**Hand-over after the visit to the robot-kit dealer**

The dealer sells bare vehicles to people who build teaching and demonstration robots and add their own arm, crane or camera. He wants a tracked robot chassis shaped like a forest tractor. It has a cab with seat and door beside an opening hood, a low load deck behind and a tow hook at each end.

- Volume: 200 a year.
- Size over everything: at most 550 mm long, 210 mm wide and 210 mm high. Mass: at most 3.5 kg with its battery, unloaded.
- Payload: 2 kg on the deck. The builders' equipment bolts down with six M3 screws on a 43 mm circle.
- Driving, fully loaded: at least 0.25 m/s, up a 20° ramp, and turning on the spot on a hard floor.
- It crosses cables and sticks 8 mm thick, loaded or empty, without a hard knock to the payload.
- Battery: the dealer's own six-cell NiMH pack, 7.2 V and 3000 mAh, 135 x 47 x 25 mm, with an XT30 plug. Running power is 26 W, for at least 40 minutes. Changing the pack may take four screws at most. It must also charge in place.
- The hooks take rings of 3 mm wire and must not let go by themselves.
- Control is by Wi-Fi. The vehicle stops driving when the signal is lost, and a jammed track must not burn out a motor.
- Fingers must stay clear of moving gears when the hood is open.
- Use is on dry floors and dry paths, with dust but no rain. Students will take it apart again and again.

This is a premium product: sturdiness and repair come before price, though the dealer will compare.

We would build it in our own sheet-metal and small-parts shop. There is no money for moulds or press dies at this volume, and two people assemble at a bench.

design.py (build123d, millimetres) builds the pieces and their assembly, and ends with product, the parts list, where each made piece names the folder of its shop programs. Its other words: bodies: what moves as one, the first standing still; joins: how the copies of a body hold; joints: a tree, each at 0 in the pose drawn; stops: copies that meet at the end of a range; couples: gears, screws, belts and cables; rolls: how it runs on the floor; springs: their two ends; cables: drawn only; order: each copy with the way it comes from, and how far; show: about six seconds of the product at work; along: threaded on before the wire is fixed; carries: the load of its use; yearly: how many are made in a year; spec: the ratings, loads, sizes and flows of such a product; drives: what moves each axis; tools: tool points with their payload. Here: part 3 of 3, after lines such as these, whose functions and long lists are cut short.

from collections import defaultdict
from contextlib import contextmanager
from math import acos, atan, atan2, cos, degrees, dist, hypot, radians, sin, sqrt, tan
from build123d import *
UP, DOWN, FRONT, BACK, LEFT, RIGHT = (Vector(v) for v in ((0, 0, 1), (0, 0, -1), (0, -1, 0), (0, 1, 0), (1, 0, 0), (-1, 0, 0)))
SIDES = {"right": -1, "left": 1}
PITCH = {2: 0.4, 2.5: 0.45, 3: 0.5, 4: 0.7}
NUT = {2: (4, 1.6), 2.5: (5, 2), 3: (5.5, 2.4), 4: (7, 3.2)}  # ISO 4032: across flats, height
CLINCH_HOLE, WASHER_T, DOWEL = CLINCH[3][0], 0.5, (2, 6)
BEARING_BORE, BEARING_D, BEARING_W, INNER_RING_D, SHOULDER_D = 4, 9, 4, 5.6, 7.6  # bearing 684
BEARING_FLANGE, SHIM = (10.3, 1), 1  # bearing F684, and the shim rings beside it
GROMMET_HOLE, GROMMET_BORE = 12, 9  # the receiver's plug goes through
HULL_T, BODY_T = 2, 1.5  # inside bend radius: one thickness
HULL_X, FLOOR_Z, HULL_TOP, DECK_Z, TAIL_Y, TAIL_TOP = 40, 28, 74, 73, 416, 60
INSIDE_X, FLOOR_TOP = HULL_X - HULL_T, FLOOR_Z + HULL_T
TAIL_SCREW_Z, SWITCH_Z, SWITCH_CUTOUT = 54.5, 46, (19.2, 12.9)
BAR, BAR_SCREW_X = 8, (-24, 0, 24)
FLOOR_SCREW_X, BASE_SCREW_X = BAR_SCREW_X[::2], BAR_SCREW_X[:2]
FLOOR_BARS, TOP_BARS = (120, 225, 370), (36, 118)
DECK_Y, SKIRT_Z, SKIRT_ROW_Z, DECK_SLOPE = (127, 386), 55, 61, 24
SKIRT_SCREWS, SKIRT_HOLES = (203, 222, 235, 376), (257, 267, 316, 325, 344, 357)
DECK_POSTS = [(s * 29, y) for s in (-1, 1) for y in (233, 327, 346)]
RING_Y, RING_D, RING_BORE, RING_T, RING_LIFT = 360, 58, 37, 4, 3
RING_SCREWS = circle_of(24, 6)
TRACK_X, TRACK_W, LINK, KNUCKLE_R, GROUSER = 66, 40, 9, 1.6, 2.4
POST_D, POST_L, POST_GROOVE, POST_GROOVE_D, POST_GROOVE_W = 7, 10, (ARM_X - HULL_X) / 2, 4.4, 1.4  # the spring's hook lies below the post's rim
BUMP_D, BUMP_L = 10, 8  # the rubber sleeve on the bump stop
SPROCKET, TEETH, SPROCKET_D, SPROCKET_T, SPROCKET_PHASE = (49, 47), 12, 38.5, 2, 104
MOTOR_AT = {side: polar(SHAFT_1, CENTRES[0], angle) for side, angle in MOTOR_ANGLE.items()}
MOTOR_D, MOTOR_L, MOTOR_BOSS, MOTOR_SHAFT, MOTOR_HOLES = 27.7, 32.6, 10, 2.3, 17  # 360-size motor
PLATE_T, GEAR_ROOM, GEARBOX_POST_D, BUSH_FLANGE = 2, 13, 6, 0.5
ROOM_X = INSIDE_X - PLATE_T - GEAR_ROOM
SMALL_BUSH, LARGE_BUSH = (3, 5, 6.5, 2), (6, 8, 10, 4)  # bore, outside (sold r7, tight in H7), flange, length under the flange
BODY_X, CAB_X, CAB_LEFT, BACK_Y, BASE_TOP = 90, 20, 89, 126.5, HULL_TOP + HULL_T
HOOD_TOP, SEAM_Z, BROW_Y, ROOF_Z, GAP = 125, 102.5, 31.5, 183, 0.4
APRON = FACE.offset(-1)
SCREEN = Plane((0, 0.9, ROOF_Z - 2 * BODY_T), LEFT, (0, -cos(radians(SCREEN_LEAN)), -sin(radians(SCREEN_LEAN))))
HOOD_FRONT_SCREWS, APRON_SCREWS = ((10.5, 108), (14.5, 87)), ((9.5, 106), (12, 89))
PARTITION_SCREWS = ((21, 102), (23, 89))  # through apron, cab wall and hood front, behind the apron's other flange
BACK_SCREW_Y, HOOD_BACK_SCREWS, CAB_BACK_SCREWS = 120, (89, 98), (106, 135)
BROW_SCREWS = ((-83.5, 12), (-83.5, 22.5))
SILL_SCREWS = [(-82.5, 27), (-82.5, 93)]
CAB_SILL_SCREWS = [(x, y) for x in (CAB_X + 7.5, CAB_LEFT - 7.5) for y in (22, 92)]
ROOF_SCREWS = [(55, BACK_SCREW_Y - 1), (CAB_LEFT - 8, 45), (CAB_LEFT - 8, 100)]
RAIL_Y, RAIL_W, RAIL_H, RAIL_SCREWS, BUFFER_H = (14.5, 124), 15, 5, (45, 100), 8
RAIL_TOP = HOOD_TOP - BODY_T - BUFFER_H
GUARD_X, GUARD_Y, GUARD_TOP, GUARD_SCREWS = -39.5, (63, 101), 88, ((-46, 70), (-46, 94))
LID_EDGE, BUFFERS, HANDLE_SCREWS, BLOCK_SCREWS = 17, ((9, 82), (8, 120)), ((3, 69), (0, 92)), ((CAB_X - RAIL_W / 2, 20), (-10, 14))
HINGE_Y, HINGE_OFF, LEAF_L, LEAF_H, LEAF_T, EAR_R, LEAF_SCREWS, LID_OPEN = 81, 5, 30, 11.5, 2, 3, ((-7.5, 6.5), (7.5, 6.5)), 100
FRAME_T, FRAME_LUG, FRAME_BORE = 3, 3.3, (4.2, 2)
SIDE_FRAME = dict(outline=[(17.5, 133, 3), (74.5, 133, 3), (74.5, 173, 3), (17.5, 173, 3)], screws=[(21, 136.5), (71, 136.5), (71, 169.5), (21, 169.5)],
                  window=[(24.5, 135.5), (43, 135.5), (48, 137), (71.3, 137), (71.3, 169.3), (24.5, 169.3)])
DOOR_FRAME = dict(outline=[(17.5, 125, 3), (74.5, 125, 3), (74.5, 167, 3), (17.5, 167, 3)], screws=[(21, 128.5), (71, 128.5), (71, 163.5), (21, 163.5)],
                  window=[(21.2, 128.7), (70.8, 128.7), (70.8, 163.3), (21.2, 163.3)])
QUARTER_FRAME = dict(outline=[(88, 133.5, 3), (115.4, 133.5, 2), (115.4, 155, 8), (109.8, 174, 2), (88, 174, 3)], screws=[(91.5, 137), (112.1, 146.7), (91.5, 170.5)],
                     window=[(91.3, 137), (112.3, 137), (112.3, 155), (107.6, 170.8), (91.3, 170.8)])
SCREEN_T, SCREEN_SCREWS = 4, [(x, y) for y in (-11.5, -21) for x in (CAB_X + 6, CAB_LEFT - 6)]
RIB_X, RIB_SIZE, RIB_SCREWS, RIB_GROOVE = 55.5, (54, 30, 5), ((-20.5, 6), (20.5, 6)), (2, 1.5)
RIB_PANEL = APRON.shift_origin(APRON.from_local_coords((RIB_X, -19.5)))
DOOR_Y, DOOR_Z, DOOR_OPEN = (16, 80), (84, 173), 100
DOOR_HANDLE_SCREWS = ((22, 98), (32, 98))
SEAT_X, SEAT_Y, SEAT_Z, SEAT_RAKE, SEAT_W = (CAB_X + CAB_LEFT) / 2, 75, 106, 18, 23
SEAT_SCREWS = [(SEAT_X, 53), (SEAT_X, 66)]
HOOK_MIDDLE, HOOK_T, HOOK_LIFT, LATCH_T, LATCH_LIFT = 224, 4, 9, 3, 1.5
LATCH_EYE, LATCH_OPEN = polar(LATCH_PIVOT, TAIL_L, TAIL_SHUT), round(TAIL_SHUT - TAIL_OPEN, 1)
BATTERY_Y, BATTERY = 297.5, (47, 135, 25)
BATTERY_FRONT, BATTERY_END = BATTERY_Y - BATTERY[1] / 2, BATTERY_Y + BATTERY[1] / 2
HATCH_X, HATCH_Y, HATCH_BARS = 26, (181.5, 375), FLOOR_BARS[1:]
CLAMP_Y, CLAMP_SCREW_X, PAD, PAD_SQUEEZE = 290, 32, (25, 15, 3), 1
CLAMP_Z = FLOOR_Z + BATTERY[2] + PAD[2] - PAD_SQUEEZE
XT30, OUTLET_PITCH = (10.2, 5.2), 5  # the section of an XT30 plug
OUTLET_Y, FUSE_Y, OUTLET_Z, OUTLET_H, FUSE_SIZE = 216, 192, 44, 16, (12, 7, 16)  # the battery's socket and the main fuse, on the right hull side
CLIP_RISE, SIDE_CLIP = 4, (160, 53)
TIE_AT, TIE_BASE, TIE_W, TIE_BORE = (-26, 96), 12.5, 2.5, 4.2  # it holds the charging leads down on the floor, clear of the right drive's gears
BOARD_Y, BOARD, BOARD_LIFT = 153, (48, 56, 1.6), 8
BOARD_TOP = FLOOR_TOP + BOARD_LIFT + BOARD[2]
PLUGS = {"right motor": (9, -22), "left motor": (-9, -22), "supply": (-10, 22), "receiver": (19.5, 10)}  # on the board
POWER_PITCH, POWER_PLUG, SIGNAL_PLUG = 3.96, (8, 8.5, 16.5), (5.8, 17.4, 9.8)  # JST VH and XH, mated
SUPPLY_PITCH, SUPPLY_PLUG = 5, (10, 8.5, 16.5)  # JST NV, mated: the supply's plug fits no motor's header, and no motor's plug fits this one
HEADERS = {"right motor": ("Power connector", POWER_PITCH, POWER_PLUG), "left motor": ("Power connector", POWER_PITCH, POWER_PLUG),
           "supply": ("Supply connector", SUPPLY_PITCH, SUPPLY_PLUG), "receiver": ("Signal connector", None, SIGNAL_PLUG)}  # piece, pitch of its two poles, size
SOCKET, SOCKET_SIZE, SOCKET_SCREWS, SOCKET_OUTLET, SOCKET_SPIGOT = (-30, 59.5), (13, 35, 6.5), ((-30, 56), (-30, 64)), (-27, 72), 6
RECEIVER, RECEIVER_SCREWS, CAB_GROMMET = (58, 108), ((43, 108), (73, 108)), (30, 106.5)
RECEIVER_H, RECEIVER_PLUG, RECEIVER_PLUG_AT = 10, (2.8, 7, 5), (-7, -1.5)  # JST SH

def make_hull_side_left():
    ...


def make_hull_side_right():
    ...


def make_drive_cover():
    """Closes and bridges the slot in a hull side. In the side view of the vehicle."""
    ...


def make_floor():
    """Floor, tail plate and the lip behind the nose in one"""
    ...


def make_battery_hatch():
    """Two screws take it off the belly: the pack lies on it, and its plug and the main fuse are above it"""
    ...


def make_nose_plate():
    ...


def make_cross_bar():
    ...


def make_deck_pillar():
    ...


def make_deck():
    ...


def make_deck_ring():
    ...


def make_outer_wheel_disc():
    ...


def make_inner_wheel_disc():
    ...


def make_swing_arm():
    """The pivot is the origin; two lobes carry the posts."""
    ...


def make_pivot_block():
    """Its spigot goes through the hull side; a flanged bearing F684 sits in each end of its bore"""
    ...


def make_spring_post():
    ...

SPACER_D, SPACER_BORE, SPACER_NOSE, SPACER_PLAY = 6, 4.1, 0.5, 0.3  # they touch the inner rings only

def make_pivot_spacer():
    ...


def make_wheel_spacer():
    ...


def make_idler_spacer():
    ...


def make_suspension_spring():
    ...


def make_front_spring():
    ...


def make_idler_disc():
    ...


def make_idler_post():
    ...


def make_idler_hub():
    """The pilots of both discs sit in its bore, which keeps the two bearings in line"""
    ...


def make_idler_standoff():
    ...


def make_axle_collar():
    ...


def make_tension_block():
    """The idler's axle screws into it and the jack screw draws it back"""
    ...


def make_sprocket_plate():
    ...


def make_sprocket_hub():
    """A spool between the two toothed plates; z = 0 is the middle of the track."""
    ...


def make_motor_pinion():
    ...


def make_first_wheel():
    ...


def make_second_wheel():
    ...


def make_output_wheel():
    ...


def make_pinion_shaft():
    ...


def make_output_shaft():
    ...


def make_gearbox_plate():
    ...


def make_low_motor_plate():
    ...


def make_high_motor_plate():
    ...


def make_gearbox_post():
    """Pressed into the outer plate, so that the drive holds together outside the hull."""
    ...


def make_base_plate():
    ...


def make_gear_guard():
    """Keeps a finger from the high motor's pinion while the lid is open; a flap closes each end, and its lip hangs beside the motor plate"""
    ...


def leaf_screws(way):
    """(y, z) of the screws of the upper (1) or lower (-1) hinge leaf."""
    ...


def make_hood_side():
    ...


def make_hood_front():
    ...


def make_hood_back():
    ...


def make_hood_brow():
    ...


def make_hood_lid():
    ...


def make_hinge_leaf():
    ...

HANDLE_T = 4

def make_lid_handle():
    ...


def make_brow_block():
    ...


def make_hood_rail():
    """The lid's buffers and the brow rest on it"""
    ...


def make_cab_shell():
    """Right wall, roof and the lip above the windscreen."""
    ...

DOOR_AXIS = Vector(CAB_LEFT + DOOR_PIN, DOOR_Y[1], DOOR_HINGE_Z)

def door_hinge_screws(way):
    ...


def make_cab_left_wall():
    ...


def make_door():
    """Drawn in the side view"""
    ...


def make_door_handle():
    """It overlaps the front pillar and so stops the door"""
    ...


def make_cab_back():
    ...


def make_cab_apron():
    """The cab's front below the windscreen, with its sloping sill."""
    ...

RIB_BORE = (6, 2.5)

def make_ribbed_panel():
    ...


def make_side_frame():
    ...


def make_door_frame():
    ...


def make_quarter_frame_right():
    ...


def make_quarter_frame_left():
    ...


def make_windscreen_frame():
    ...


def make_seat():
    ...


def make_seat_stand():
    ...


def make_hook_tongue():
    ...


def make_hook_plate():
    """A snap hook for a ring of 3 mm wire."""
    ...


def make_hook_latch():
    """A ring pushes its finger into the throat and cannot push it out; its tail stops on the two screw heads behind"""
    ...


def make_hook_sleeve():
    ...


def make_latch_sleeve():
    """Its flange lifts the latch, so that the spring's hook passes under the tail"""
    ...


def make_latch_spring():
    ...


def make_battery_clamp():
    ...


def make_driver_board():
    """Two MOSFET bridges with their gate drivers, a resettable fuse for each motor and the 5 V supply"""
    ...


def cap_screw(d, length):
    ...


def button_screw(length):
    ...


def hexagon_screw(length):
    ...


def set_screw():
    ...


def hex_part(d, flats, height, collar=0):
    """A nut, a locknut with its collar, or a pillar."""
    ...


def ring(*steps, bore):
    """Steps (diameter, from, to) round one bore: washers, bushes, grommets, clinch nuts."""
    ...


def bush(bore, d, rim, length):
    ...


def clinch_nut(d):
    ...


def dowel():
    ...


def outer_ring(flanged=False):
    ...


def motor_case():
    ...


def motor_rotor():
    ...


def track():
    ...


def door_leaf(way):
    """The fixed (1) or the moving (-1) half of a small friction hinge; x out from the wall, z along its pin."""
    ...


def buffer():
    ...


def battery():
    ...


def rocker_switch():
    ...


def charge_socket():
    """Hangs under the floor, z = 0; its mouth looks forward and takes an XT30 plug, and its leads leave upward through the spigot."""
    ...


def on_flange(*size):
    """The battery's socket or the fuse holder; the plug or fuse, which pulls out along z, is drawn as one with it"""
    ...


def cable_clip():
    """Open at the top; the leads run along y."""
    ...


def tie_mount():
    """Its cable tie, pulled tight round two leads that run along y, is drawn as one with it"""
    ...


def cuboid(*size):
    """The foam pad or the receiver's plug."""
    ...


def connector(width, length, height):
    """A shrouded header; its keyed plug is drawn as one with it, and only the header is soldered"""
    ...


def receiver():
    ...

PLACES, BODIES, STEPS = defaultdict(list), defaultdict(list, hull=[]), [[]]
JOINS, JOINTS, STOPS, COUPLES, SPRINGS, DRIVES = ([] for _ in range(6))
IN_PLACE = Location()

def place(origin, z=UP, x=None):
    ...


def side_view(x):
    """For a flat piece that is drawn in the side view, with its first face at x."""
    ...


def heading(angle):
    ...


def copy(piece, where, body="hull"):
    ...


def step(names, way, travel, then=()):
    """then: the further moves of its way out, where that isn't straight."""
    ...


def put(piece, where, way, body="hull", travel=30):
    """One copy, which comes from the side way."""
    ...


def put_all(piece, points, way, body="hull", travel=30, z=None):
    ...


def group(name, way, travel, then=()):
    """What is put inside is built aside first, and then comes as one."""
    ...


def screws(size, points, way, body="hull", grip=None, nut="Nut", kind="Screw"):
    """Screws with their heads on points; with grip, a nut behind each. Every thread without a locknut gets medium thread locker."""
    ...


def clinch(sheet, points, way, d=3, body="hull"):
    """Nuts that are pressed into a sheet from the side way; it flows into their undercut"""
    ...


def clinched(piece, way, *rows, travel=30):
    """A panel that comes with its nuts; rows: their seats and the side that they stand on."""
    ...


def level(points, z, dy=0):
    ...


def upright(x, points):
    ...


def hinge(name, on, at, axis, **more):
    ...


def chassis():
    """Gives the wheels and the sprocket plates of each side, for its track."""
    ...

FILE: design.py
def tracks(wheels, toothed):
    for side in SIDES:
        belt = copy("Track", side_view(SIDES[side] * TRACK_X))
        STEPS[-1].append({"put": [belt], "in_place": "wound"})  # it is laid round the wheels and closed with its last pin
        # the teeth drive the track, and the other wheels roll on it by friction; it is drawn as one loop that does not run round
        COUPLES.extend({"follows": body, "drive": f"{side} sprocket", "between": [disc, plate], "belt": belt} for body, discs in wheels[side] for disc, plate in zip(discs, toothed[side]))


def close_hull():
    """After the body, when the receiver's lead has been plugged into the board."""
    with group("deck", UP, 60):
        put("Deck", IN_PLACE, UP)
        put_all(f"Spacer {RING_LIFT}", level(RING_SCREWS, DECK_Z, RING_Y), UP)
        put("Deck ring", Pos(0, RING_Y, DECK_Z + RING_LIFT), UP)
        screws("M3x8", level(RING_SCREWS, DECK_Z - BODY_T, RING_Y), DOWN)
    screws("M3x8", level(DECK_POSTS, DECK_Z), UP)
    for s in SIDES.values():
        screws("M3x6", [(s * (HULL_X + BODY_T), y, SKIRT_ROW_Z) for y in SKIRT_SCREWS], LEFT * s, kind="Button screw")  # the track runs 2.8 from their heads, and floats 0.7
    put("Battery", Pos(0, BATTERY_Y, FLOOR_Z), DOWN)
    put("Battery hatch", Pos(Z=FLOOR_Z - HULL_T), DOWN)
    screws("M3x10", [(0, y, FLOOR_Z - HULL_T) for y in HATCH_BARS], DOWN, kind="Button screw")


def glazing_frame(piece, frame, s, body="hull"):
    face = CAB_LEFT if s > 0 else CAB_X
    put(piece, side_view(face - FRAME_T * (s < 0)), LEFT * s, body)
    land = FRAME_T - FRAME_BORE[1]
    screws("M2x5", [(face + s * land, *p) for p in frame["screws"]], LEFT * s, body, land + BODY_T)


def from_below(points):
    """Screws up through the base plate into the nuts of a foot that stands on it."""
    screws("M3x6", level(points, HULL_TOP), DOWN, kind="Button screw")


def on_foot(points):
    return level(points, BASE_TOP + BODY_T), UP

def cab():
    t = BODY_T
    put("Base plate", Pos(Z=HULL_TOP), UP)
    put("Grommet", Pos(*CAB_GROMMET, HULL_TOP), UP)
    radio = put("Receiver", Pos(*RECEIVER, BASE_TOP), UP)
    JOINS.append([put("Receiver plug", Pos(*RECEIVER) * Pos(*RECEIVER_PLUG_AT, BASE_TOP + RECEIVER_H - RECEIVER_PLUG[2] / 2), UP), radio, "press"])
    screws("M2.5x6", [(*p, BASE_TOP + 2) for p in RECEIVER_SCREWS], UP, grip=2 + HULL_T)
    clinched("Seat stand", UP, on_foot(SEAT_SCREWS), (level(SEAT_SCREWS, SEAT_Z - t), DOWN))
    from_below(SEAT_SCREWS)
    put("Seat", IN_PLACE, UP)
    screws("M3x6", [(*p, SEAT_Z + t) for p in SEAT_SCREWS], UP, kind="Button screw")
    with group("cab shell", RIGHT, 80):
        clinch(put("Cab shell", IN_PLACE, UP), *on_foot(CAB_SILL_SCREWS[:2]))
        glazing_frame("Side frame", SIDE_FRAME, -1)
        glazing_frame("Quarter frame right", QUARTER_FRAME, -1)
        put("Hood rail", IN_PLACE, RIGHT)
        screws("M3x6", [(CAB_X + t, y, RAIL_TOP - RAIL_H / 2) for y in RAIL_SCREWS], LEFT)
        put("Windscreen frame", SCREEN.location, SCREEN.z_dir)
        land = SCREEN_T - FRAME_BORE[1]
        screws("M2x6", [SCREEN.from_local_coords((*p, land)) for p in SCREEN_SCREWS], SCREEN.z_dir, grip=land + t)
    from_below(CAB_SILL_SCREWS[:2])
    back_screws = [(BACK_SCREW_Y, z) for z in CAB_BACK_SCREWS]
    clinched("Cab back", BACK, (upright(CAB_X + 2 * t, back_screws), LEFT), (upright(CAB_LEFT - 2 * t, back_screws), RIGHT), (level(ROOF_SCREWS[:1], ROOF_Z - 2 * t), DOWN))
    screws("M3x6", upright(CAB_X, back_screws[1:]), RIGHT)
    with group("apron", FRONT, 40):
        clinch(put("Cab apron", IN_PLACE, FRONT), upright(CAB_LEFT - 2 * t, APRON_SCREWS), RIGHT)
        put("Ribbed panel", RIB_PANEL.location, APRON.z_dir)
        land = RIB_SIZE[2] - RIB_BORE[1]
        screws("M3x8", [RIB_PANEL.from_local_coords((*p, land)) for p in RIB_SCREWS], APRON.z_dir, grip=land + t)
    clinched("Hood front", FRONT, (upright(2 * t - BODY_X, HOOD_FRONT_SCREWS), LEFT), (upright(CAB_X - t, PARTITION_SCREWS), RIGHT))
    screws("M3x6", upright(CAB_X + 2 * t, PARTITION_SCREWS), LEFT)
    clinched("Hood back", BACK, ([(2 * t - BODY_X, BACK_SCREW_Y, z) for z in HOOD_BACK_SCREWS], LEFT))
    screws("M3x8", upright(CAB_X - t, back_screws[:1]), RIGHT)
    with group("left wall", LEFT, 40):  # the door is hung on it at the bench
        left = put("Cab left wall", IN_PLACE, LEFT)
        clinch(left, *on_foot(CAB_SILL_SCREWS[2:]))
        clinch(left, level(ROOF_SCREWS[1:], ROOF_Z - 2 * t), DOWN)
        glazing_frame("Quarter frame left", QUARTER_FRAME, 1)
        with group("door", LEFT, 40):
            put("Door", side_view(CAB_LEFT - t), LEFT, "door")
            glazing_frame("Door frame", DOOR_FRAME, 1, "door")
            handle = put("Door handle", side_view(CAB_LEFT), LEFT, "door")
            screws("M2.5x4", upright(CAB_LEFT - t, DOOR_HANDLE_SCREWS), RIGHT, "door")
            leaves = step([copy("Door hinge fixed leaf", Pos(DOOR_AXIS)), copy("Door hinge moving leaf", Pos(DOOR_AXIS), "door")], LEFT, 20)
            screws("M2x5", upright(CAB_LEFT + 0.8, door_hinge_screws(-1)), LEFT, "door", t + 0.8)
        screws("M2x5", upright(CAB_LEFT + 0.8, door_hinge_screws(1)), LEFT, grip=t + 0.8)
    from_below(CAB_SILL_SCREWS[2:])
    screws("M3x6", upright(CAB_LEFT, [*APRON_SCREWS, *back_screws]), LEFT)
    screws("M3x6", level(ROOF_SCREWS, ROOF_Z), UP)
    hinge("door", "hull", DOOR_AXIS, UP, range=[0, DOOR_OPEN], holds_by=leaves)
    STOPS.append({"joint": "door", "at": 0, "between": [handle, left]})


def hood_leaf(way, body):
    leaf = put("Hinge leaf", place((-BODY_X - HINGE_OFF, HINGE_Y + way * LEAF_T / 2, SEAM_Z), BACK * way, RIGHT), RIGHT, body)
    screws("M3x6", [(-BODY_X - LEAF_T, *p) for p in leaf_screws(way)], RIGHT, body, LEAF_T + BODY_T)
    return leaf


def hood():
    t = BODY_T
    clinched("Gear guard", UP, on_foot(GUARD_SCREWS), travel=60)
    from_below(GUARD_SCREWS)
    with group("hood side", RIGHT, 30):
        side = put("Hood side", IN_PLACE, RIGHT)
        clinch(side, *on_foot(SILL_SCREWS))
        clinch(side, level(BROW_SCREWS, HOOD_TOP - 2 * t), DOWN)
        lower = hood_leaf(-1, "hull")
    from_below(SILL_SCREWS)
    screws("M3x6", upright(-BODY_X, [*HOOD_FRONT_SCREWS, *[(BACK_SCREW_Y, z) for z in HOOD_BACK_SCREWS]]), RIGHT)
    put_all(f"Spacer {BUFFER_H}", [(*BLOCK_SCREWS[0], RAIL_TOP)], UP)
    with group("brow", FRONT, 40):
        put("Hood brow", IN_PLACE, UP)
        put("Brow block", Pos(Z=HOOD_TOP), UP)
        screws("M3x5", [(*BLOCK_SCREWS[1], HOOD_TOP - t)], DOWN)
    put_all("Screw M3x18", [(*BLOCK_SCREWS[0], RAIL_TOP - RAIL_H)], DOWN, travel=60)
    screws("M3x6", level(BROW_SCREWS, HOOD_TOP), UP)
    return lower


def lid(lower):
    t, x = BODY_T, -BODY_X - HINGE_OFF
    with group("lid", UP, 4, [Vector(-60, 0, 20)]):
        put("Hood lid", IN_PLACE, UP, "lid")
        upper = hood_leaf(1, "lid")
        put("Lid handle", Pos(Z=HOOD_TOP), UP, "lid")
        screws("M4x10", [(*HANDLE_SCREWS[0], HOOD_TOP + HANDLE_T)], UP, "lid", HANDLE_T + t)
        screws("M3x5", [(*HANDLE_SCREWS[1], HOOD_TOP - t)], DOWN, "lid")
        buffers = put_all("Buffer", [(*p, HOOD_TOP - t) for p in BUFFERS], DOWN, "lid")
        screws("M3x5", [(*p, HOOD_TOP) for p in BUFFERS], UP, "lid")
    for way, body in ((-1, "hull"), (1, "lid")):
        head = Vector(x, HINGE_Y + way * (LEAF_L + LEAF_T) / 2, SEAM_Z)
        screws("M3x10", [head], BACK * way, body, 2 * LEAF_T, "Locknut")
    hinge("lid", "hull", (x, HINGE_Y, SEAM_Z), FRONT, range=[0, LID_OPEN], holds_by=[BODIES["lid"][-1], lower])  # the locknuts pinch the ears; fully open, it leans past centre
    STOPS.extend([{"joint": "lid", "at": 0, "between": [buffers[0], "Hood rail-1"]}, {"joint": "lid", "at": LID_OPEN, "between": [upper, lower]}])


running_gear = chassis()
with group("body", UP, 60):
    cab()
    lower_leaf = hood()
screws("M3x8", [(x, y, BASE_TOP) for x in BASE_SCREW_X for y in TOP_BARS], UP)
close_hull()
tracks(*running_gear)
lid(lower_leaf)


def copies(piece, solid):
    return [where * solid for where in PLACES[piece]]


if __name__ == "__main__":
    assembly = Compound(children=[
        *copies("Floor", make_floor()),  # Floor
        *copies("Cross bar", make_cross_bar()),  # Cross bar
        *copies("Driver board", make_driver_board()),  # Driver board
        *copies("Battery clamp", make_battery_clamp()),  # Battery clamp
        *copies("Deck pillar", make_deck_pillar()),  # Deck pillar
        *copies("Hook tongue", make_hook_tongue()),  # Hook tongue
        *copies("Hook plate", make_hook_plate()),  # Hook plate
        *copies("Hook sleeve", make_hook_sleeve()),  # Hook sleeve
        *copies("Latch sleeve", make_latch_sleeve()),  # Latch sleeve
        *copies("Hook latch", make_hook_latch()),  # Hook latch
        *copies("Latch spring", make_latch_spring()),  # Latch spring
        *copies("Hull side right", make_hull_side_right()),  # Hull side right
        *copies("Pivot block", make_pivot_block()),  # Pivot block
        *copies("Spring post", make_spring_post()),  # Spring post
        *copies("Pivot spacer", make_pivot_spacer()),  # Pivot spacer
        *copies("Swing arm", make_swing_arm()),  # Swing arm
        *copies("Suspension spring", make_suspension_spring()),  # Suspension spring
        *copies("Front spring", make_front_spring()),  # Front spring
        *copies("Axle collar", make_axle_collar()),  # Axle collar
        *copies("Wheel spacer", make_wheel_spacer()),  # Wheel spacer
        *copies("Inner wheel disc", make_inner_wheel_disc()),  # Inner wheel disc
        *copies("Outer wheel disc", make_outer_wheel_disc()),  # Outer wheel disc
        *copies("Tension block", make_tension_block()),  # Tension block
        *copies("Idler standoff", make_idler_standoff()),  # Idler standoff
        *copies("Idler disc", make_idler_disc()),  # Idler disc
        *copies("Idler post", make_idler_post()),  # Idler post
        *copies("Idler spacer", make_idler_spacer()),  # Idler spacer
        *copies("Idler hub", make_idler_hub()),  # Idler hub
        *copies("Gearbox plate", make_gearbox_plate()),  # Gearbox plate
        *copies("Gearbox post", make_gearbox_post()),  # Gearbox post
        *copies("Pinion shaft", make_pinion_shaft()),  # Pinion shaft
        *copies("First wheel", make_first_wheel()),  # First wheel
        *copies("Second wheel", make_second_wheel()),  # Second wheel
        *copies("Output shaft", make_output_shaft()),  # Output shaft
        *copies("Output wheel", make_output_wheel()),  # Output wheel
        *copies("High motor plate", make_high_motor_plate()),  # High motor plate
        *copies("Motor pinion", make_motor_pinion()),  # Motor pinion
        *copies("Sprocket hub", make_sprocket_hub()),  # Sprocket hub
        *copies("Sprocket plate", make_sprocket_plate()),  # Sprocket plate
        *copies("Hull side left", make_hull_side_left()),  # Hull side left
        *copies("Low motor plate", make_low_motor_plate()),  # Low motor plate
        *copies("Drive cover", make_drive_cover()),  # Drive cover
        *copies("Nose plate", make_nose_plate()),  # Nose plate
        *copies("Deck", make_deck()),  # Deck
        *copies("Deck ring", make_deck_ring()),  # Deck ring
        *copies("Battery hatch", make_battery_hatch()),  # Battery hatch
        *copies("Base plate", make_base_plate()),  # Base plate
        *copies("Gear guard", make_gear_guard()),  # Gear guard
        *copies("Seat stand", make_seat_stand()),  # Seat stand
        *copies("Seat", make_seat()),  # Seat
        *copies("Cab shell", make_cab_shell()),  # Cab shell
        *copies("Side frame", make_side_frame()),  # Side frame
        *copies("Quarter frame right", make_quarter_frame_right()),  # Quarter frame right
        *copies("Hood rail", make_hood_rail()),  # Hood rail
        *copies("Windscreen frame", make_windscreen_frame()),  # Windscreen frame
        *copies("Cab back", make_cab_back()),  # Cab back
        *copies("Cab apron", make_cab_apron()),  # Cab apron
        *copies("Ribbed panel", make_ribbed_panel()),  # Ribbed panel
        *copies("Hood front", make_hood_front()),  # Hood front
        *copies("Hood back", make_hood_back()),  # Hood back
        *copies("Cab left wall", make_cab_left_wall()),  # Cab left wall
        *copies("Quarter frame left", make_quarter_frame_left()),  # Quarter frame left
        *copies("Door", make_door()),  # Door
        *copies("Door frame", make_door_frame()),  # Door frame
        *copies("Door handle", make_door_handle()),  # Door handle
        *copies("Hood side", make_hood_side()),  # Hood side
        *copies("Hinge leaf", make_hinge_leaf()),  # Hinge leaf
        *copies("Hood brow", make_hood_brow()),  # Hood brow
        *copies("Brow block", make_brow_block()),  # Brow block
        *copies("Hood lid", make_hood_lid()),  # Hood lid
        *copies("Lid handle", make_lid_handle()),  # Lid handle
        *copies("Battery", battery()),  # Battery
        *copies("Battery connector", on_flange(*XT30, OUTLET_H)),  # Battery connector
        *copies("Bearing inner ring", ring((INNER_RING_D, 0, BEARING_W), bore=BEARING_BORE)),  # Bearing inner ring
        *copies("Bearing outer ring", outer_ring()),  # Bearing outer ring
        *copies("Pivot bearing inner ring", ring((INNER_RING_D, 0, BEARING_W), bore=BEARING_BORE)),  # Pivot bearing inner ring
        *copies("Pivot bearing outer ring", outer_ring(flanged=True)),  # Pivot bearing outer ring
        *copies("Bump sleeve", ring((BUMP_D, 0, BUMP_L), bore=POST_D - 0.2)),  # Bump sleeve
        *copies("Buffer", buffer()),  # Buffer
        *copies("Cable clip", cable_clip()),  # Cable clip
        *copies("Cable tie mount", tie_mount()),  # Cable tie mount
        *copies("Charge socket", charge_socket()),  # Charge socket
        *copies("Clinch nut M3", clinch_nut(3)),  # Clinch nut M3
        *copies("Clinch nut M4", clinch_nut(4)),  # Clinch nut M4
        *copies("Door hinge fixed leaf", door_leaf(1)),  # Door hinge fixed leaf
        *copies("Door hinge moving leaf", door_leaf(-1)),  # Door hinge moving leaf
        *copies("Dowel 2x6", dowel()),  # Dowel 2x6
        *copies("Foam pad", cuboid(*PAD)),  # Foam pad
        *copies("Fuse holder", on_flange(*FUSE_SIZE)),  # Fuse holder
        *copies("Grommet", ring((GROMMET_HOLE + 2, -1, 0), (GROMMET_HOLE, 0, HULL_T), (GROMMET_HOLE + 2, HULL_T, HULL_T + 1), bore=GROMMET_BORE)),  # Grommet
        *copies("Hexagon screw M3x25", hexagon_screw(25)),  # Hexagon screw M3x25
        *copies("Large bush", bush(*LARGE_BUSH)),  # Large bush
        *copies("Locknut M3", hex_part(3, *NUT[3], 1.6)),  # Locknut M3
        *copies("Locknut M4", hex_part(4, *NUT[4], 1.8)),  # Locknut M4
        *copies("Main switch", rocker_switch()),  # Main switch
        *copies("Motor case", motor_case()),  # Motor case
        *copies("Motor rotor", motor_rotor()),  # Motor rotor
        *copies("Pillar M3x8", hex_part(3, 5, BOARD_LIFT)),  # Pillar M3x8
        *copies("Power connector", connector(*POWER_PLUG)),  # Power connector
        *copies("Receiver", receiver()),  # Receiver
        *copies("Receiver plug", cuboid(*RECEIVER_PLUG)),  # Receiver plug
        *copies("Set screw M3x4", set_screw()),  # Set screw M3x4
        *copies("Shim ring", ring((SPACER_D, 0, SHIM), bore=SPACER_BORE)),  # Shim ring
        *copies("Signal connector", connector(*SIGNAL_PLUG)),  # Signal connector
        *copies("Small bush", bush(*SMALL_BUSH)),  # Small bush
        *copies("Spacer 3", ring((6, 0, 3), bore=3.2)),  # Spacer 3
        *copies("Spacer 8", ring((6, 0, 8), bore=3.2)),  # Spacer 8
        *copies("Spacer 9", ring((6, 0, 9), bore=3.2)),  # Spacer 9
        *copies("Supply connector", connector(*SUPPLY_PLUG)),  # Supply connector
        *copies("Track", track()),  # Track
        *copies("Washer M3", ring((7, 0, WASHER_T), bore=3.2)),  # Washer M3
        *copies("Washer M4", ring((9, 0, 0.8), bore=4.3)),  # Washer M4
        *copies("Button screw M3x5", button_screw(5)),  # Button screw M3x5
        *copies("Button screw M3x6", button_screw(6)),  # Button screw M3x6
        *copies("Button screw M3x8", button_screw(8)),  # Button screw M3x8
        *copies("Button screw M3x10", button_screw(10)),  # Button screw M3x10
        *copies("Nut M2", hex_part(2, *NUT[2])),  # Nut M2
        *copies("Nut M2.5", hex_part(2.5, *NUT[2.5])),  # Nut M2.5
        *copies("Nut M3", hex_part(3, *NUT[3])),  # Nut M3
        *copies("Nut M4", hex_part(4, *NUT[4])),  # Nut M4
        *copies("Screw M2x4", cap_screw(2, 4)),  # Screw M2x4
        *copies("Screw M2x5", cap_screw(2, 5)),  # Screw M2x5
        *copies("Screw M2x6", cap_screw(2, 6)),  # Screw M2x6
        *copies("Screw M2.5x4", cap_screw(2.5, 4)),  # Screw M2.5x4
        *copies("Screw M2.5x5", cap_screw(2.5, 5)),  # Screw M2.5x5
        *copies("Screw M2.5x6", cap_screw(2.5, 6)),  # Screw M2.5x6
        *copies("Screw M2.5x8", cap_screw(2.5, 8)),  # Screw M2.5x8
        *copies("Screw M2.5x10", cap_screw(2.5, 10)),  # Screw M2.5x10
        *copies("Screw M2.5x12", cap_screw(2.5, 12)),  # Screw M2.5x12
        *copies("Screw M2.5x25", cap_screw(2.5, 25)),  # Screw M2.5x25
        *copies("Screw M3x5", cap_screw(3, 5)),  # Screw M3x5
        *copies("Screw M3x6", cap_screw(3, 6)),  # Screw M3x6
        *copies("Screw M3x8", cap_screw(3, 8)),  # Screw M3x8
        *copies("Screw M3x10", cap_screw(3, 10)),  # Screw M3x10
        *copies("Screw M3x14", cap_screw(3, 14)),  # Screw M3x14
        *copies("Screw M3x18", cap_screw(3, 18)),  # Screw M3x18
        *copies("Screw M3x20", cap_screw(3, 20)),  # Screw M3x20
        *copies("Screw M4x6", cap_screw(4, 6)),  # Screw M4x6
        *copies("Screw M4x8", cap_screw(4, 8)),  # Screw M4x8
        *copies("Screw M4x10", cap_screw(4, 10)),  # Screw M4x10
        *copies("Screw M4x25", cap_screw(4, 25)),  # Screw M4x25
        *copies("Screw M4x50", cap_screw(4, 50)),  # Screw M4x50
    ])


def wire(d, colour, *way):
    return {"d": d, "finish": f"{colour} rubber", "through": [["hull", tuple(Vector(point)), tuple(direction)] for point, direction in way]}


def plug_top(name, pole=0):
    (x, y), (_, pitch, size) = PLUGS[name], HEADERS[name]
    return Vector(x + (pole * pitch / 2 if pole else 0), BOARD_Y + y, BOARD_TOP + size[2])


def into_plug(name, pole, heading_, radius=6.5):
    """The last bend of a lead that comes level and drops into its plug."""
    top = plug_top(name, pole)
    return (top + (UP - heading_) * radius, heading_), (top, DOWN)


def motor_tag(side, up):
    y, z = MOTOR_AT[side]
    return Vector(SIDES[side] * (ROOM_X - PLATE_T - MOTOR_L - 1.8), y + 1.4, z + 10 * up), BACK


def switch_tag(s):
    return Vector(s * 3.5, TAIL_Y - 17.1, SWITCH_Z)


def on_side(rise, y, dz=0):
    """A point of the battery's socket or the fuse holder, so far in from the right hull side."""
    return Vector(rise - INSIDE_X, y, OUTLET_Z + dz)


def battery_lead(colour, pole):
    dz = -pole * OUTLET_PITCH / 2
    return wire(LEAD, colour, (on_side(OUTLET_H + 7, BATTERY_FRONT, dz), FRONT), (on_side(OUTLET_H + 7, OUTLET_Y + 7, dz), FRONT), (on_side(OUTLET_H, OUTLET_Y, dz), RIGHT))


def over_battery(pole, y=CLAMP_Y):
    return PLUGS["supply"][0] + pole * 1.1, y, CLAMP_Z + BODY_T + CLIP_RISE


def charge_lead(colour, k, *end):
    """k: 1 for the upper lead of the pair, -1 for the lower."""
    (x, y), apart = SOCKET_OUTLET, k * 1.05
    return wire(LEAD, colour, ((x, y - apart, FLOOR_TOP + 1), UP), ((x, y + 8, FLOOR_TOP + 9 + apart), BACK),
                ((*TIE_AT, FLOOR_TOP + CLIP_RISE + apart), BACK), ((x, FLOOR_BARS[0], FLOOR_TOP + BAR + 6 + apart), heading(20)),
                ((CLIP_RISE - INSIDE_X, SIDE_CLIP[0], SIDE_CLIP[1] + apart), BACK), *end)


LEAD, MOTOR_LEAD = 2, 1.8  # 18 and 20 AWG silicone wire
MINUS_TAG, FUSE_TAG = XT30[0] / 2, FUSE_SIZE[0] / 2
RECEIVER_TOP = Vector(*RECEIVER, BASE_TOP + RECEIVER_H) + Vector(*RECEIVER_PLUG_AT, RECEIVER_PLUG[2] / 2)
# 7.2 V rail: NiMH pack on an XT30 plug (15 A); 3.7 A running, 9.3 A at most, as each driver limits its motor to 4.6 A when it starts, reverses or stalls. Plus goes first through the 10 A blade fuse
#   beside the plug, then through the main switch (15 A), the only hard stop, to the board's supply plug (JST NV, 10 A); minus goes straight to that plug.
# Motors: each has its own MOSFET bridge, whose gate driver (DRV8701P) makes the dead time and chops the current by a shunt, a resettable fuse (holds 2 A, trips from 3.5 A) that cuts it off within seconds if its track jams, and two leads on a JST VH plug.
# 5 V rail: regulator on the board, 0.1 A, to the Wi-Fi receiver in the cab; the same six-core cable, with a plug at each end, brings back two PWM lines for each bridge. The receiver's failsafe holds all four high, which shorts the motors.
# The charging socket lies behind the 10 A fuse and ahead of the switch, on leads as thick as the main ones. There are no brakes, encoders or fans.
CABLES = [
    battery_lead("red", 1),
    battery_lead("black", -1),
    wire(LEAD, "red", (on_side(8, OUTLET_Y - XT30[1] / 2, -OUTLET_PITCH / 2), FRONT), (on_side(8, FUSE_Y + FUSE_SIZE[1] / 2, -OUTLET_PITCH / 2), FRONT)),
    wire(LEAD, "red", (on_side(14, FUSE_Y, FUSE_TAG), UP), (on_side(17, FUSE_Y + 12, 19), Vector(0.4, 1, 0)), (over_battery(-1, 245), BACK), (over_battery(-1), BACK), (over_battery(-1, 366), BACK), (switch_tag(-1), BACK)),
    wire(LEAD, "red", (switch_tag(1), FRONT), (over_battery(1, 360), FRONT), (over_battery(1), FRONT), *into_plug("supply", 1, FRONT)),
    wire(LEAD, "black", (on_side(13, OUTLET_Y, MINUS_TAG), UP), (on_side(17, OUTLET_Y - 8, 13.5), Vector(0.6, -1, 0)), *into_plug("supply", -1, FRONT)),
    wire(MOTOR_LEAD, "red", motor_tag("left", 1), *into_plug("left motor", -1, BACK)),
    wire(MOTOR_LEAD, "black", motor_tag("left", -1), ((-11, 104, 47), Vector(0, 1, 1.4)), *into_plug("left motor", 1, BACK)),
    wire(MOTOR_LEAD, "red", motor_tag("right", -1), *into_plug("right motor", -1, BACK)),
    wire(MOTOR_LEAD, "black", motor_tag("right", 1), ((15.5, 96, 74), DOWN), ((15.5, 108, 62.6), BACK), *into_plug("right motor", 1, BACK)),
    wire(3.2, "grey", (RECEIVER_TOP, UP), ((40.5, CAB_GROMMET[1], RECEIVER_TOP.Z + 10.5), RIGHT), ((*CAB_GROMMET, RECEIVER_TOP.Z), DOWN),
         ((*CAB_GROMMET, HULL_TOP - 3), DOWN), ((CAB_GROMMET[0], 118, 59), BACK), *into_plug("receiver", 0, BACK, 11)),
    charge_lead("red", -1, (on_side(6, FUSE_Y - FUSE_SIZE[1] / 2, OUTLET_PITCH / 2), BACK)),
    charge_lead("black", 1, (on_side(6, FUSE_Y, 14), BACK), (on_side(6, OUTLET_Y - 7, MINUS_TAG + 7), BACK), (on_side(6, OUTLET_Y, MINUS_TAG), DOWN)),
]


def drive(turns, raised=0):
    """The sprockets after so many turns, the way that the tracks have then laid, and the pair of wheels that rides over a bump."""
    return {"roll": turns * TEETH * LINK, **{f"{side} sprocket": 360 * turns for side in SIDES},
            **{f"{side} arm {number}": 14 * (number == raised) for side in SIDES for number in (1, 2, 3, 4)}}


def opened(share):
    return {"lid": share * LID_OPEN, "door": share * DOOR_OPEN, "front latch": share * LATCH_OPEN, "rear latch": share * LATCH_OPEN}


def made(material, finish, *names):
    return {name: {"folder": name.lower().replace(" ", "_"), "material": material, "finish": finish} for name in names}


def tapped(d, *spans):
    return [{"male": False, "d": d, "pitch": PITCH[d], "from": a, "to": b} for a, b in spans]


SHEET, ALLOY, BRASS, STEEL, GEAR_STEEL, PLATE_STEEL = "aluminium 5052-H32", "aluminium 6061-T6", "brass C360", "free-cutting steel 11SMnPb30", "steel C45", "steel DC01"
PINION_STEEL = "case-hardening steel 16MnCr5"
STANDARDS = {"Screw": "ISO4762", "Button screw": "ISO7380", "Hexagon screw": "ISO4017", "Set screw": "ISO4026", "Nut": "ISO4032", "Locknut": "ISO10511", "Washer": "ISO7089", "Clinch nut": "CLINCH", "Dowel": "ISO2338"}
MOTOR = "DC motor RS-360SH, 7.2 V, 12500 rpm, 8.6 A stalled, with suppression capacitors"
PAYLOAD_KG = 2
PIVOT_BEARING = "flanged ball bearing F684ZZ, 4 x 9 x 4"
DOOR_HINGE = "miniature torque hinge 30 x 18, 0.1 N m, stainless"

product = {
    "name": "Tracked skidder chassis",
    "yearly": 200,
    "pieces": {
        **made(SHEET, "aluminium", "Hull side left", "Hull side right", "Floor", "Nose plate", "Deck", "Deck ring", "Base plate", "Hood side", "Hood front", "Hood back", "Hood brow", "Hood lid",
               "Lid handle", "Brow block", "Cab shell", "Cab left wall", "Cab back", "Cab apron", "Door", "Door handle", "Seat", "Seat stand", "Hook tongue", "Battery clamp", "Gear guard",
               "Battery hatch", "Drive cover"),
        **made(ALLOY, "aluminium", "Cross bar", "Deck pillar", "Outer wheel disc", "Inner wheel disc", "Swing arm", "Pivot block", "Idler disc", "Idler standoff", "Tension block", "Sprocket plate", "Sprocket hub",
               "Hinge leaf", "Hood rail", "Ribbed panel", "Side frame", "Door frame", "Quarter frame right", "Quarter frame left", "Windscreen frame", "Hook plate", "Hook latch", "Hook sleeve",
               "Latch sleeve", "Idler hub", "Axle collar"),
        **made(BRASS, "brass", "Spring post", "Idler post", "Gearbox post", "Motor pinion", "Pivot spacer", "Wheel spacer", "Idler spacer"),
        **made(GEAR_STEEL, "blackened steel", "First wheel", "Second wheel", "Output wheel", "Output shaft"),
        **made(PINION_STEEL, "blackened steel", "Pinion shaft"),
        **made(PLATE_STEEL, "zinc steel", "Gearbox plate", "Low motor plate", "High motor plate"),
        **made("stainless steel 304", "stainless steel", "Suspension spring", "Front spring", "Latch spring"),
        **made("FR4", "green plastic", "Driver board"),

        **{name: {"bought": f"{STANDARDS[kind]} {size}", **({"finish": "blackened steel"} if "crew" in kind else {})}
           for name in PLACES for kind, _, size in [name.rpartition(" ")] if kind in STANDARDS},
        "Bearing outer ring": {"bought": "BEARING 684"},
        "Bearing inner ring": {"bought": "BEARING 684"},
        "Pivot bearing outer ring": {"bought": PIVOT_BEARING, "material": "bearing steel 100Cr6", "finish": "steel", "grams": 0.8},
        "Pivot bearing inner ring": {"bought": PIVOT_BEARING, "material": "bearing steel 100Cr6", "finish": "steel", "grams": 0.3},
        "Shim ring": {"bought": "steel shim ring 4.1 x 6 x 1", "material": PLATE_STEEL, "finish": "steel"},
        "Bump sleeve": {"bought": "rubber sleeve 6.8 x 10 x 8, 70 Shore A", "material": "rubber NBR", "finish": "black rubber"},
        "Track": {"bought": "plastic link track, 40 wide, pitch 9, 90 links with steel pins", "material": "acetal (POM)", "finish": "black plastic", "grams": 140},
        "Motor case": {"bought": MOTOR, "material": PLATE_STEEL, "finish": "zinc steel", "grams": 38,
                       "threads": tapped(2.5, *[((s * MOTOR_HOLES / 2, 0, 0), (s * MOTOR_HOLES / 2, 0, -4)) for s in (-1, 1)])},
        "Motor rotor": {"bought": MOTOR, "material": GEAR_STEEL, "finish": "steel", "grams": 17},
        "Small bush": {"bought": "flanged sintered bronze bush 3 x 5 x 2.5", "material": "sintered bronze", "finish": "bronze"},
        "Large bush": {"bought": "flanged sintered bronze bush 6 x 8 x 4.5", "material": "sintered bronze", "finish": "bronze"},
        **{f"Spacer {length}": {"bought": f"aluminium spacer 3.2 x 6 x {length}, black", "material": ALLOY, "finish": "black paint"} for length in (RING_LIFT, BUFFER_H, HOOK_LIFT)},
        "Pillar M3x8": {"bought": "brass hexagon pillar M3 x 8", "material": BRASS, "finish": "brass", "threads": tapped(3, ((0, 0, 0), (0, 0, BOARD_LIFT)))},
        "Battery connector": {"bought": "XT30 battery socket on a flange, with its plug, 2 ways, 15 A", "material": "PA6", "finish": "yellow plastic", "grams": 3},
        "Fuse holder": {"bought": "holder on a flange with a mini blade fuse, 32 V 10 A", "material": "PA6", "finish": "black plastic", "grams": 4},
        "Cable clip": {"bought": "self-adhesive cable clip 12 x 12, for 4.5 mm", "material": "PA6", "finish": "black plastic"},
        "Cable tie mount": {"bought": "self-adhesive cable tie mount 12.5 x 12.5, with a 2.5 mm tie", "material": "PA6", "finish": "black plastic"},
        "Foam pad": {"bought": "self-adhesive foam pad 25 x 15 x 3", "material": "foam", "finish": "black rubber"},
        "Buffer": {"bought": "rubber buffer 8 x 8 with M3 insert", "material": "rubber", "finish": "black rubber", "threads": tapped(3, ((0, 0, 0), (0, 0, 5)))},
        "Grommet": {"bought": "rubber grommet for a 12 mm hole, bore 9", "material": "rubber", "finish": "black rubber"},
        "Door hinge fixed leaf": {"bought": DOOR_HINGE, "material": "stainless steel 304", "finish": "stainless steel"},
        "Door hinge moving leaf": {"bought": DOOR_HINGE, "material": "stainless steel 304", "finish": "stainless steel"},
        "Battery": {"bought": "NiMH battery pack, six sub-C cells, 7.2 V 3000 mAh, with 15 A resettable fuse", "material": "PVC", "finish": "blue plastic", "grams": 330},
        "Main switch": {"bought": "snap-in rocker switch 19 x 13, 15 A at 12 V DC", "material": "PA6", "finish": "black plastic", "grams": 4},
        "Charge socket": {"bought": "XT30 charging socket in a surface housing, 15 A", "material": "PA6", "finish": "#d8201c plastic", "grams": 4},
        "Power connector": {"bought": "JST VH header and plug, 2 ways, 10 A", "material": "PA6", "finish": "white plastic", "grams": 1},
        "Supply connector": {"bought": "JST NV header and plug, 2 ways, 10 A", "material": "PA6", "finish": "white plastic", "grams": 1},
        "Signal connector": {"bought": "JST XH header and plug, 6 ways", "material": "PA6", "finish": "white plastic", "grams": 1},
        "Receiver": {"bought": "Wi-Fi receiver, 5 V 0.5 W, four PWM outputs for two motors, with failsafe", "material": "ABS", "finish": "black plastic", "grams": 9},
        "Receiver plug": {"bought": "JST SH plug, 6 ways", "material": "PA6", "finish": "white plastic", "grams": 0.2},
    },
    "bodies": dict(BODIES),
    "joins": JOINS,
    "joints": JOINTS,
    "stops": STOPS,
    "couples": COUPLES,
    "springs": SPRINGS,
    "drives": DRIVES,
    "cables": CABLES,
    "rolls": {"along": tuple(FRONT), "wheels": []},  # only the tracks touch the floor
    "tools": [{"on": "Deck-1", "at": (0, sum(DECK_Y) / 2, DECK_Z), "payload_kg": PAYLOAD_KG}],
    "carries": [{"on": ["Deck-1"], "newtons": 10 * PAYLOAD_KG}],
    "spec": {"size": [490, 180, 190], "grams": 3000, "volts": 7.2, "watts": 26},
    "order": STEPS[0],
    "show": [*({"move": drive(0.75 * k, k), "seconds": 0.5, "steady": True} for k in range(1, 6)),
             {"move": opened(0.9), "seconds": 1.2}, {"move": opened(0), "seconds": 0.9}, {"move": drive(0), "seconds": 1.8}],
}
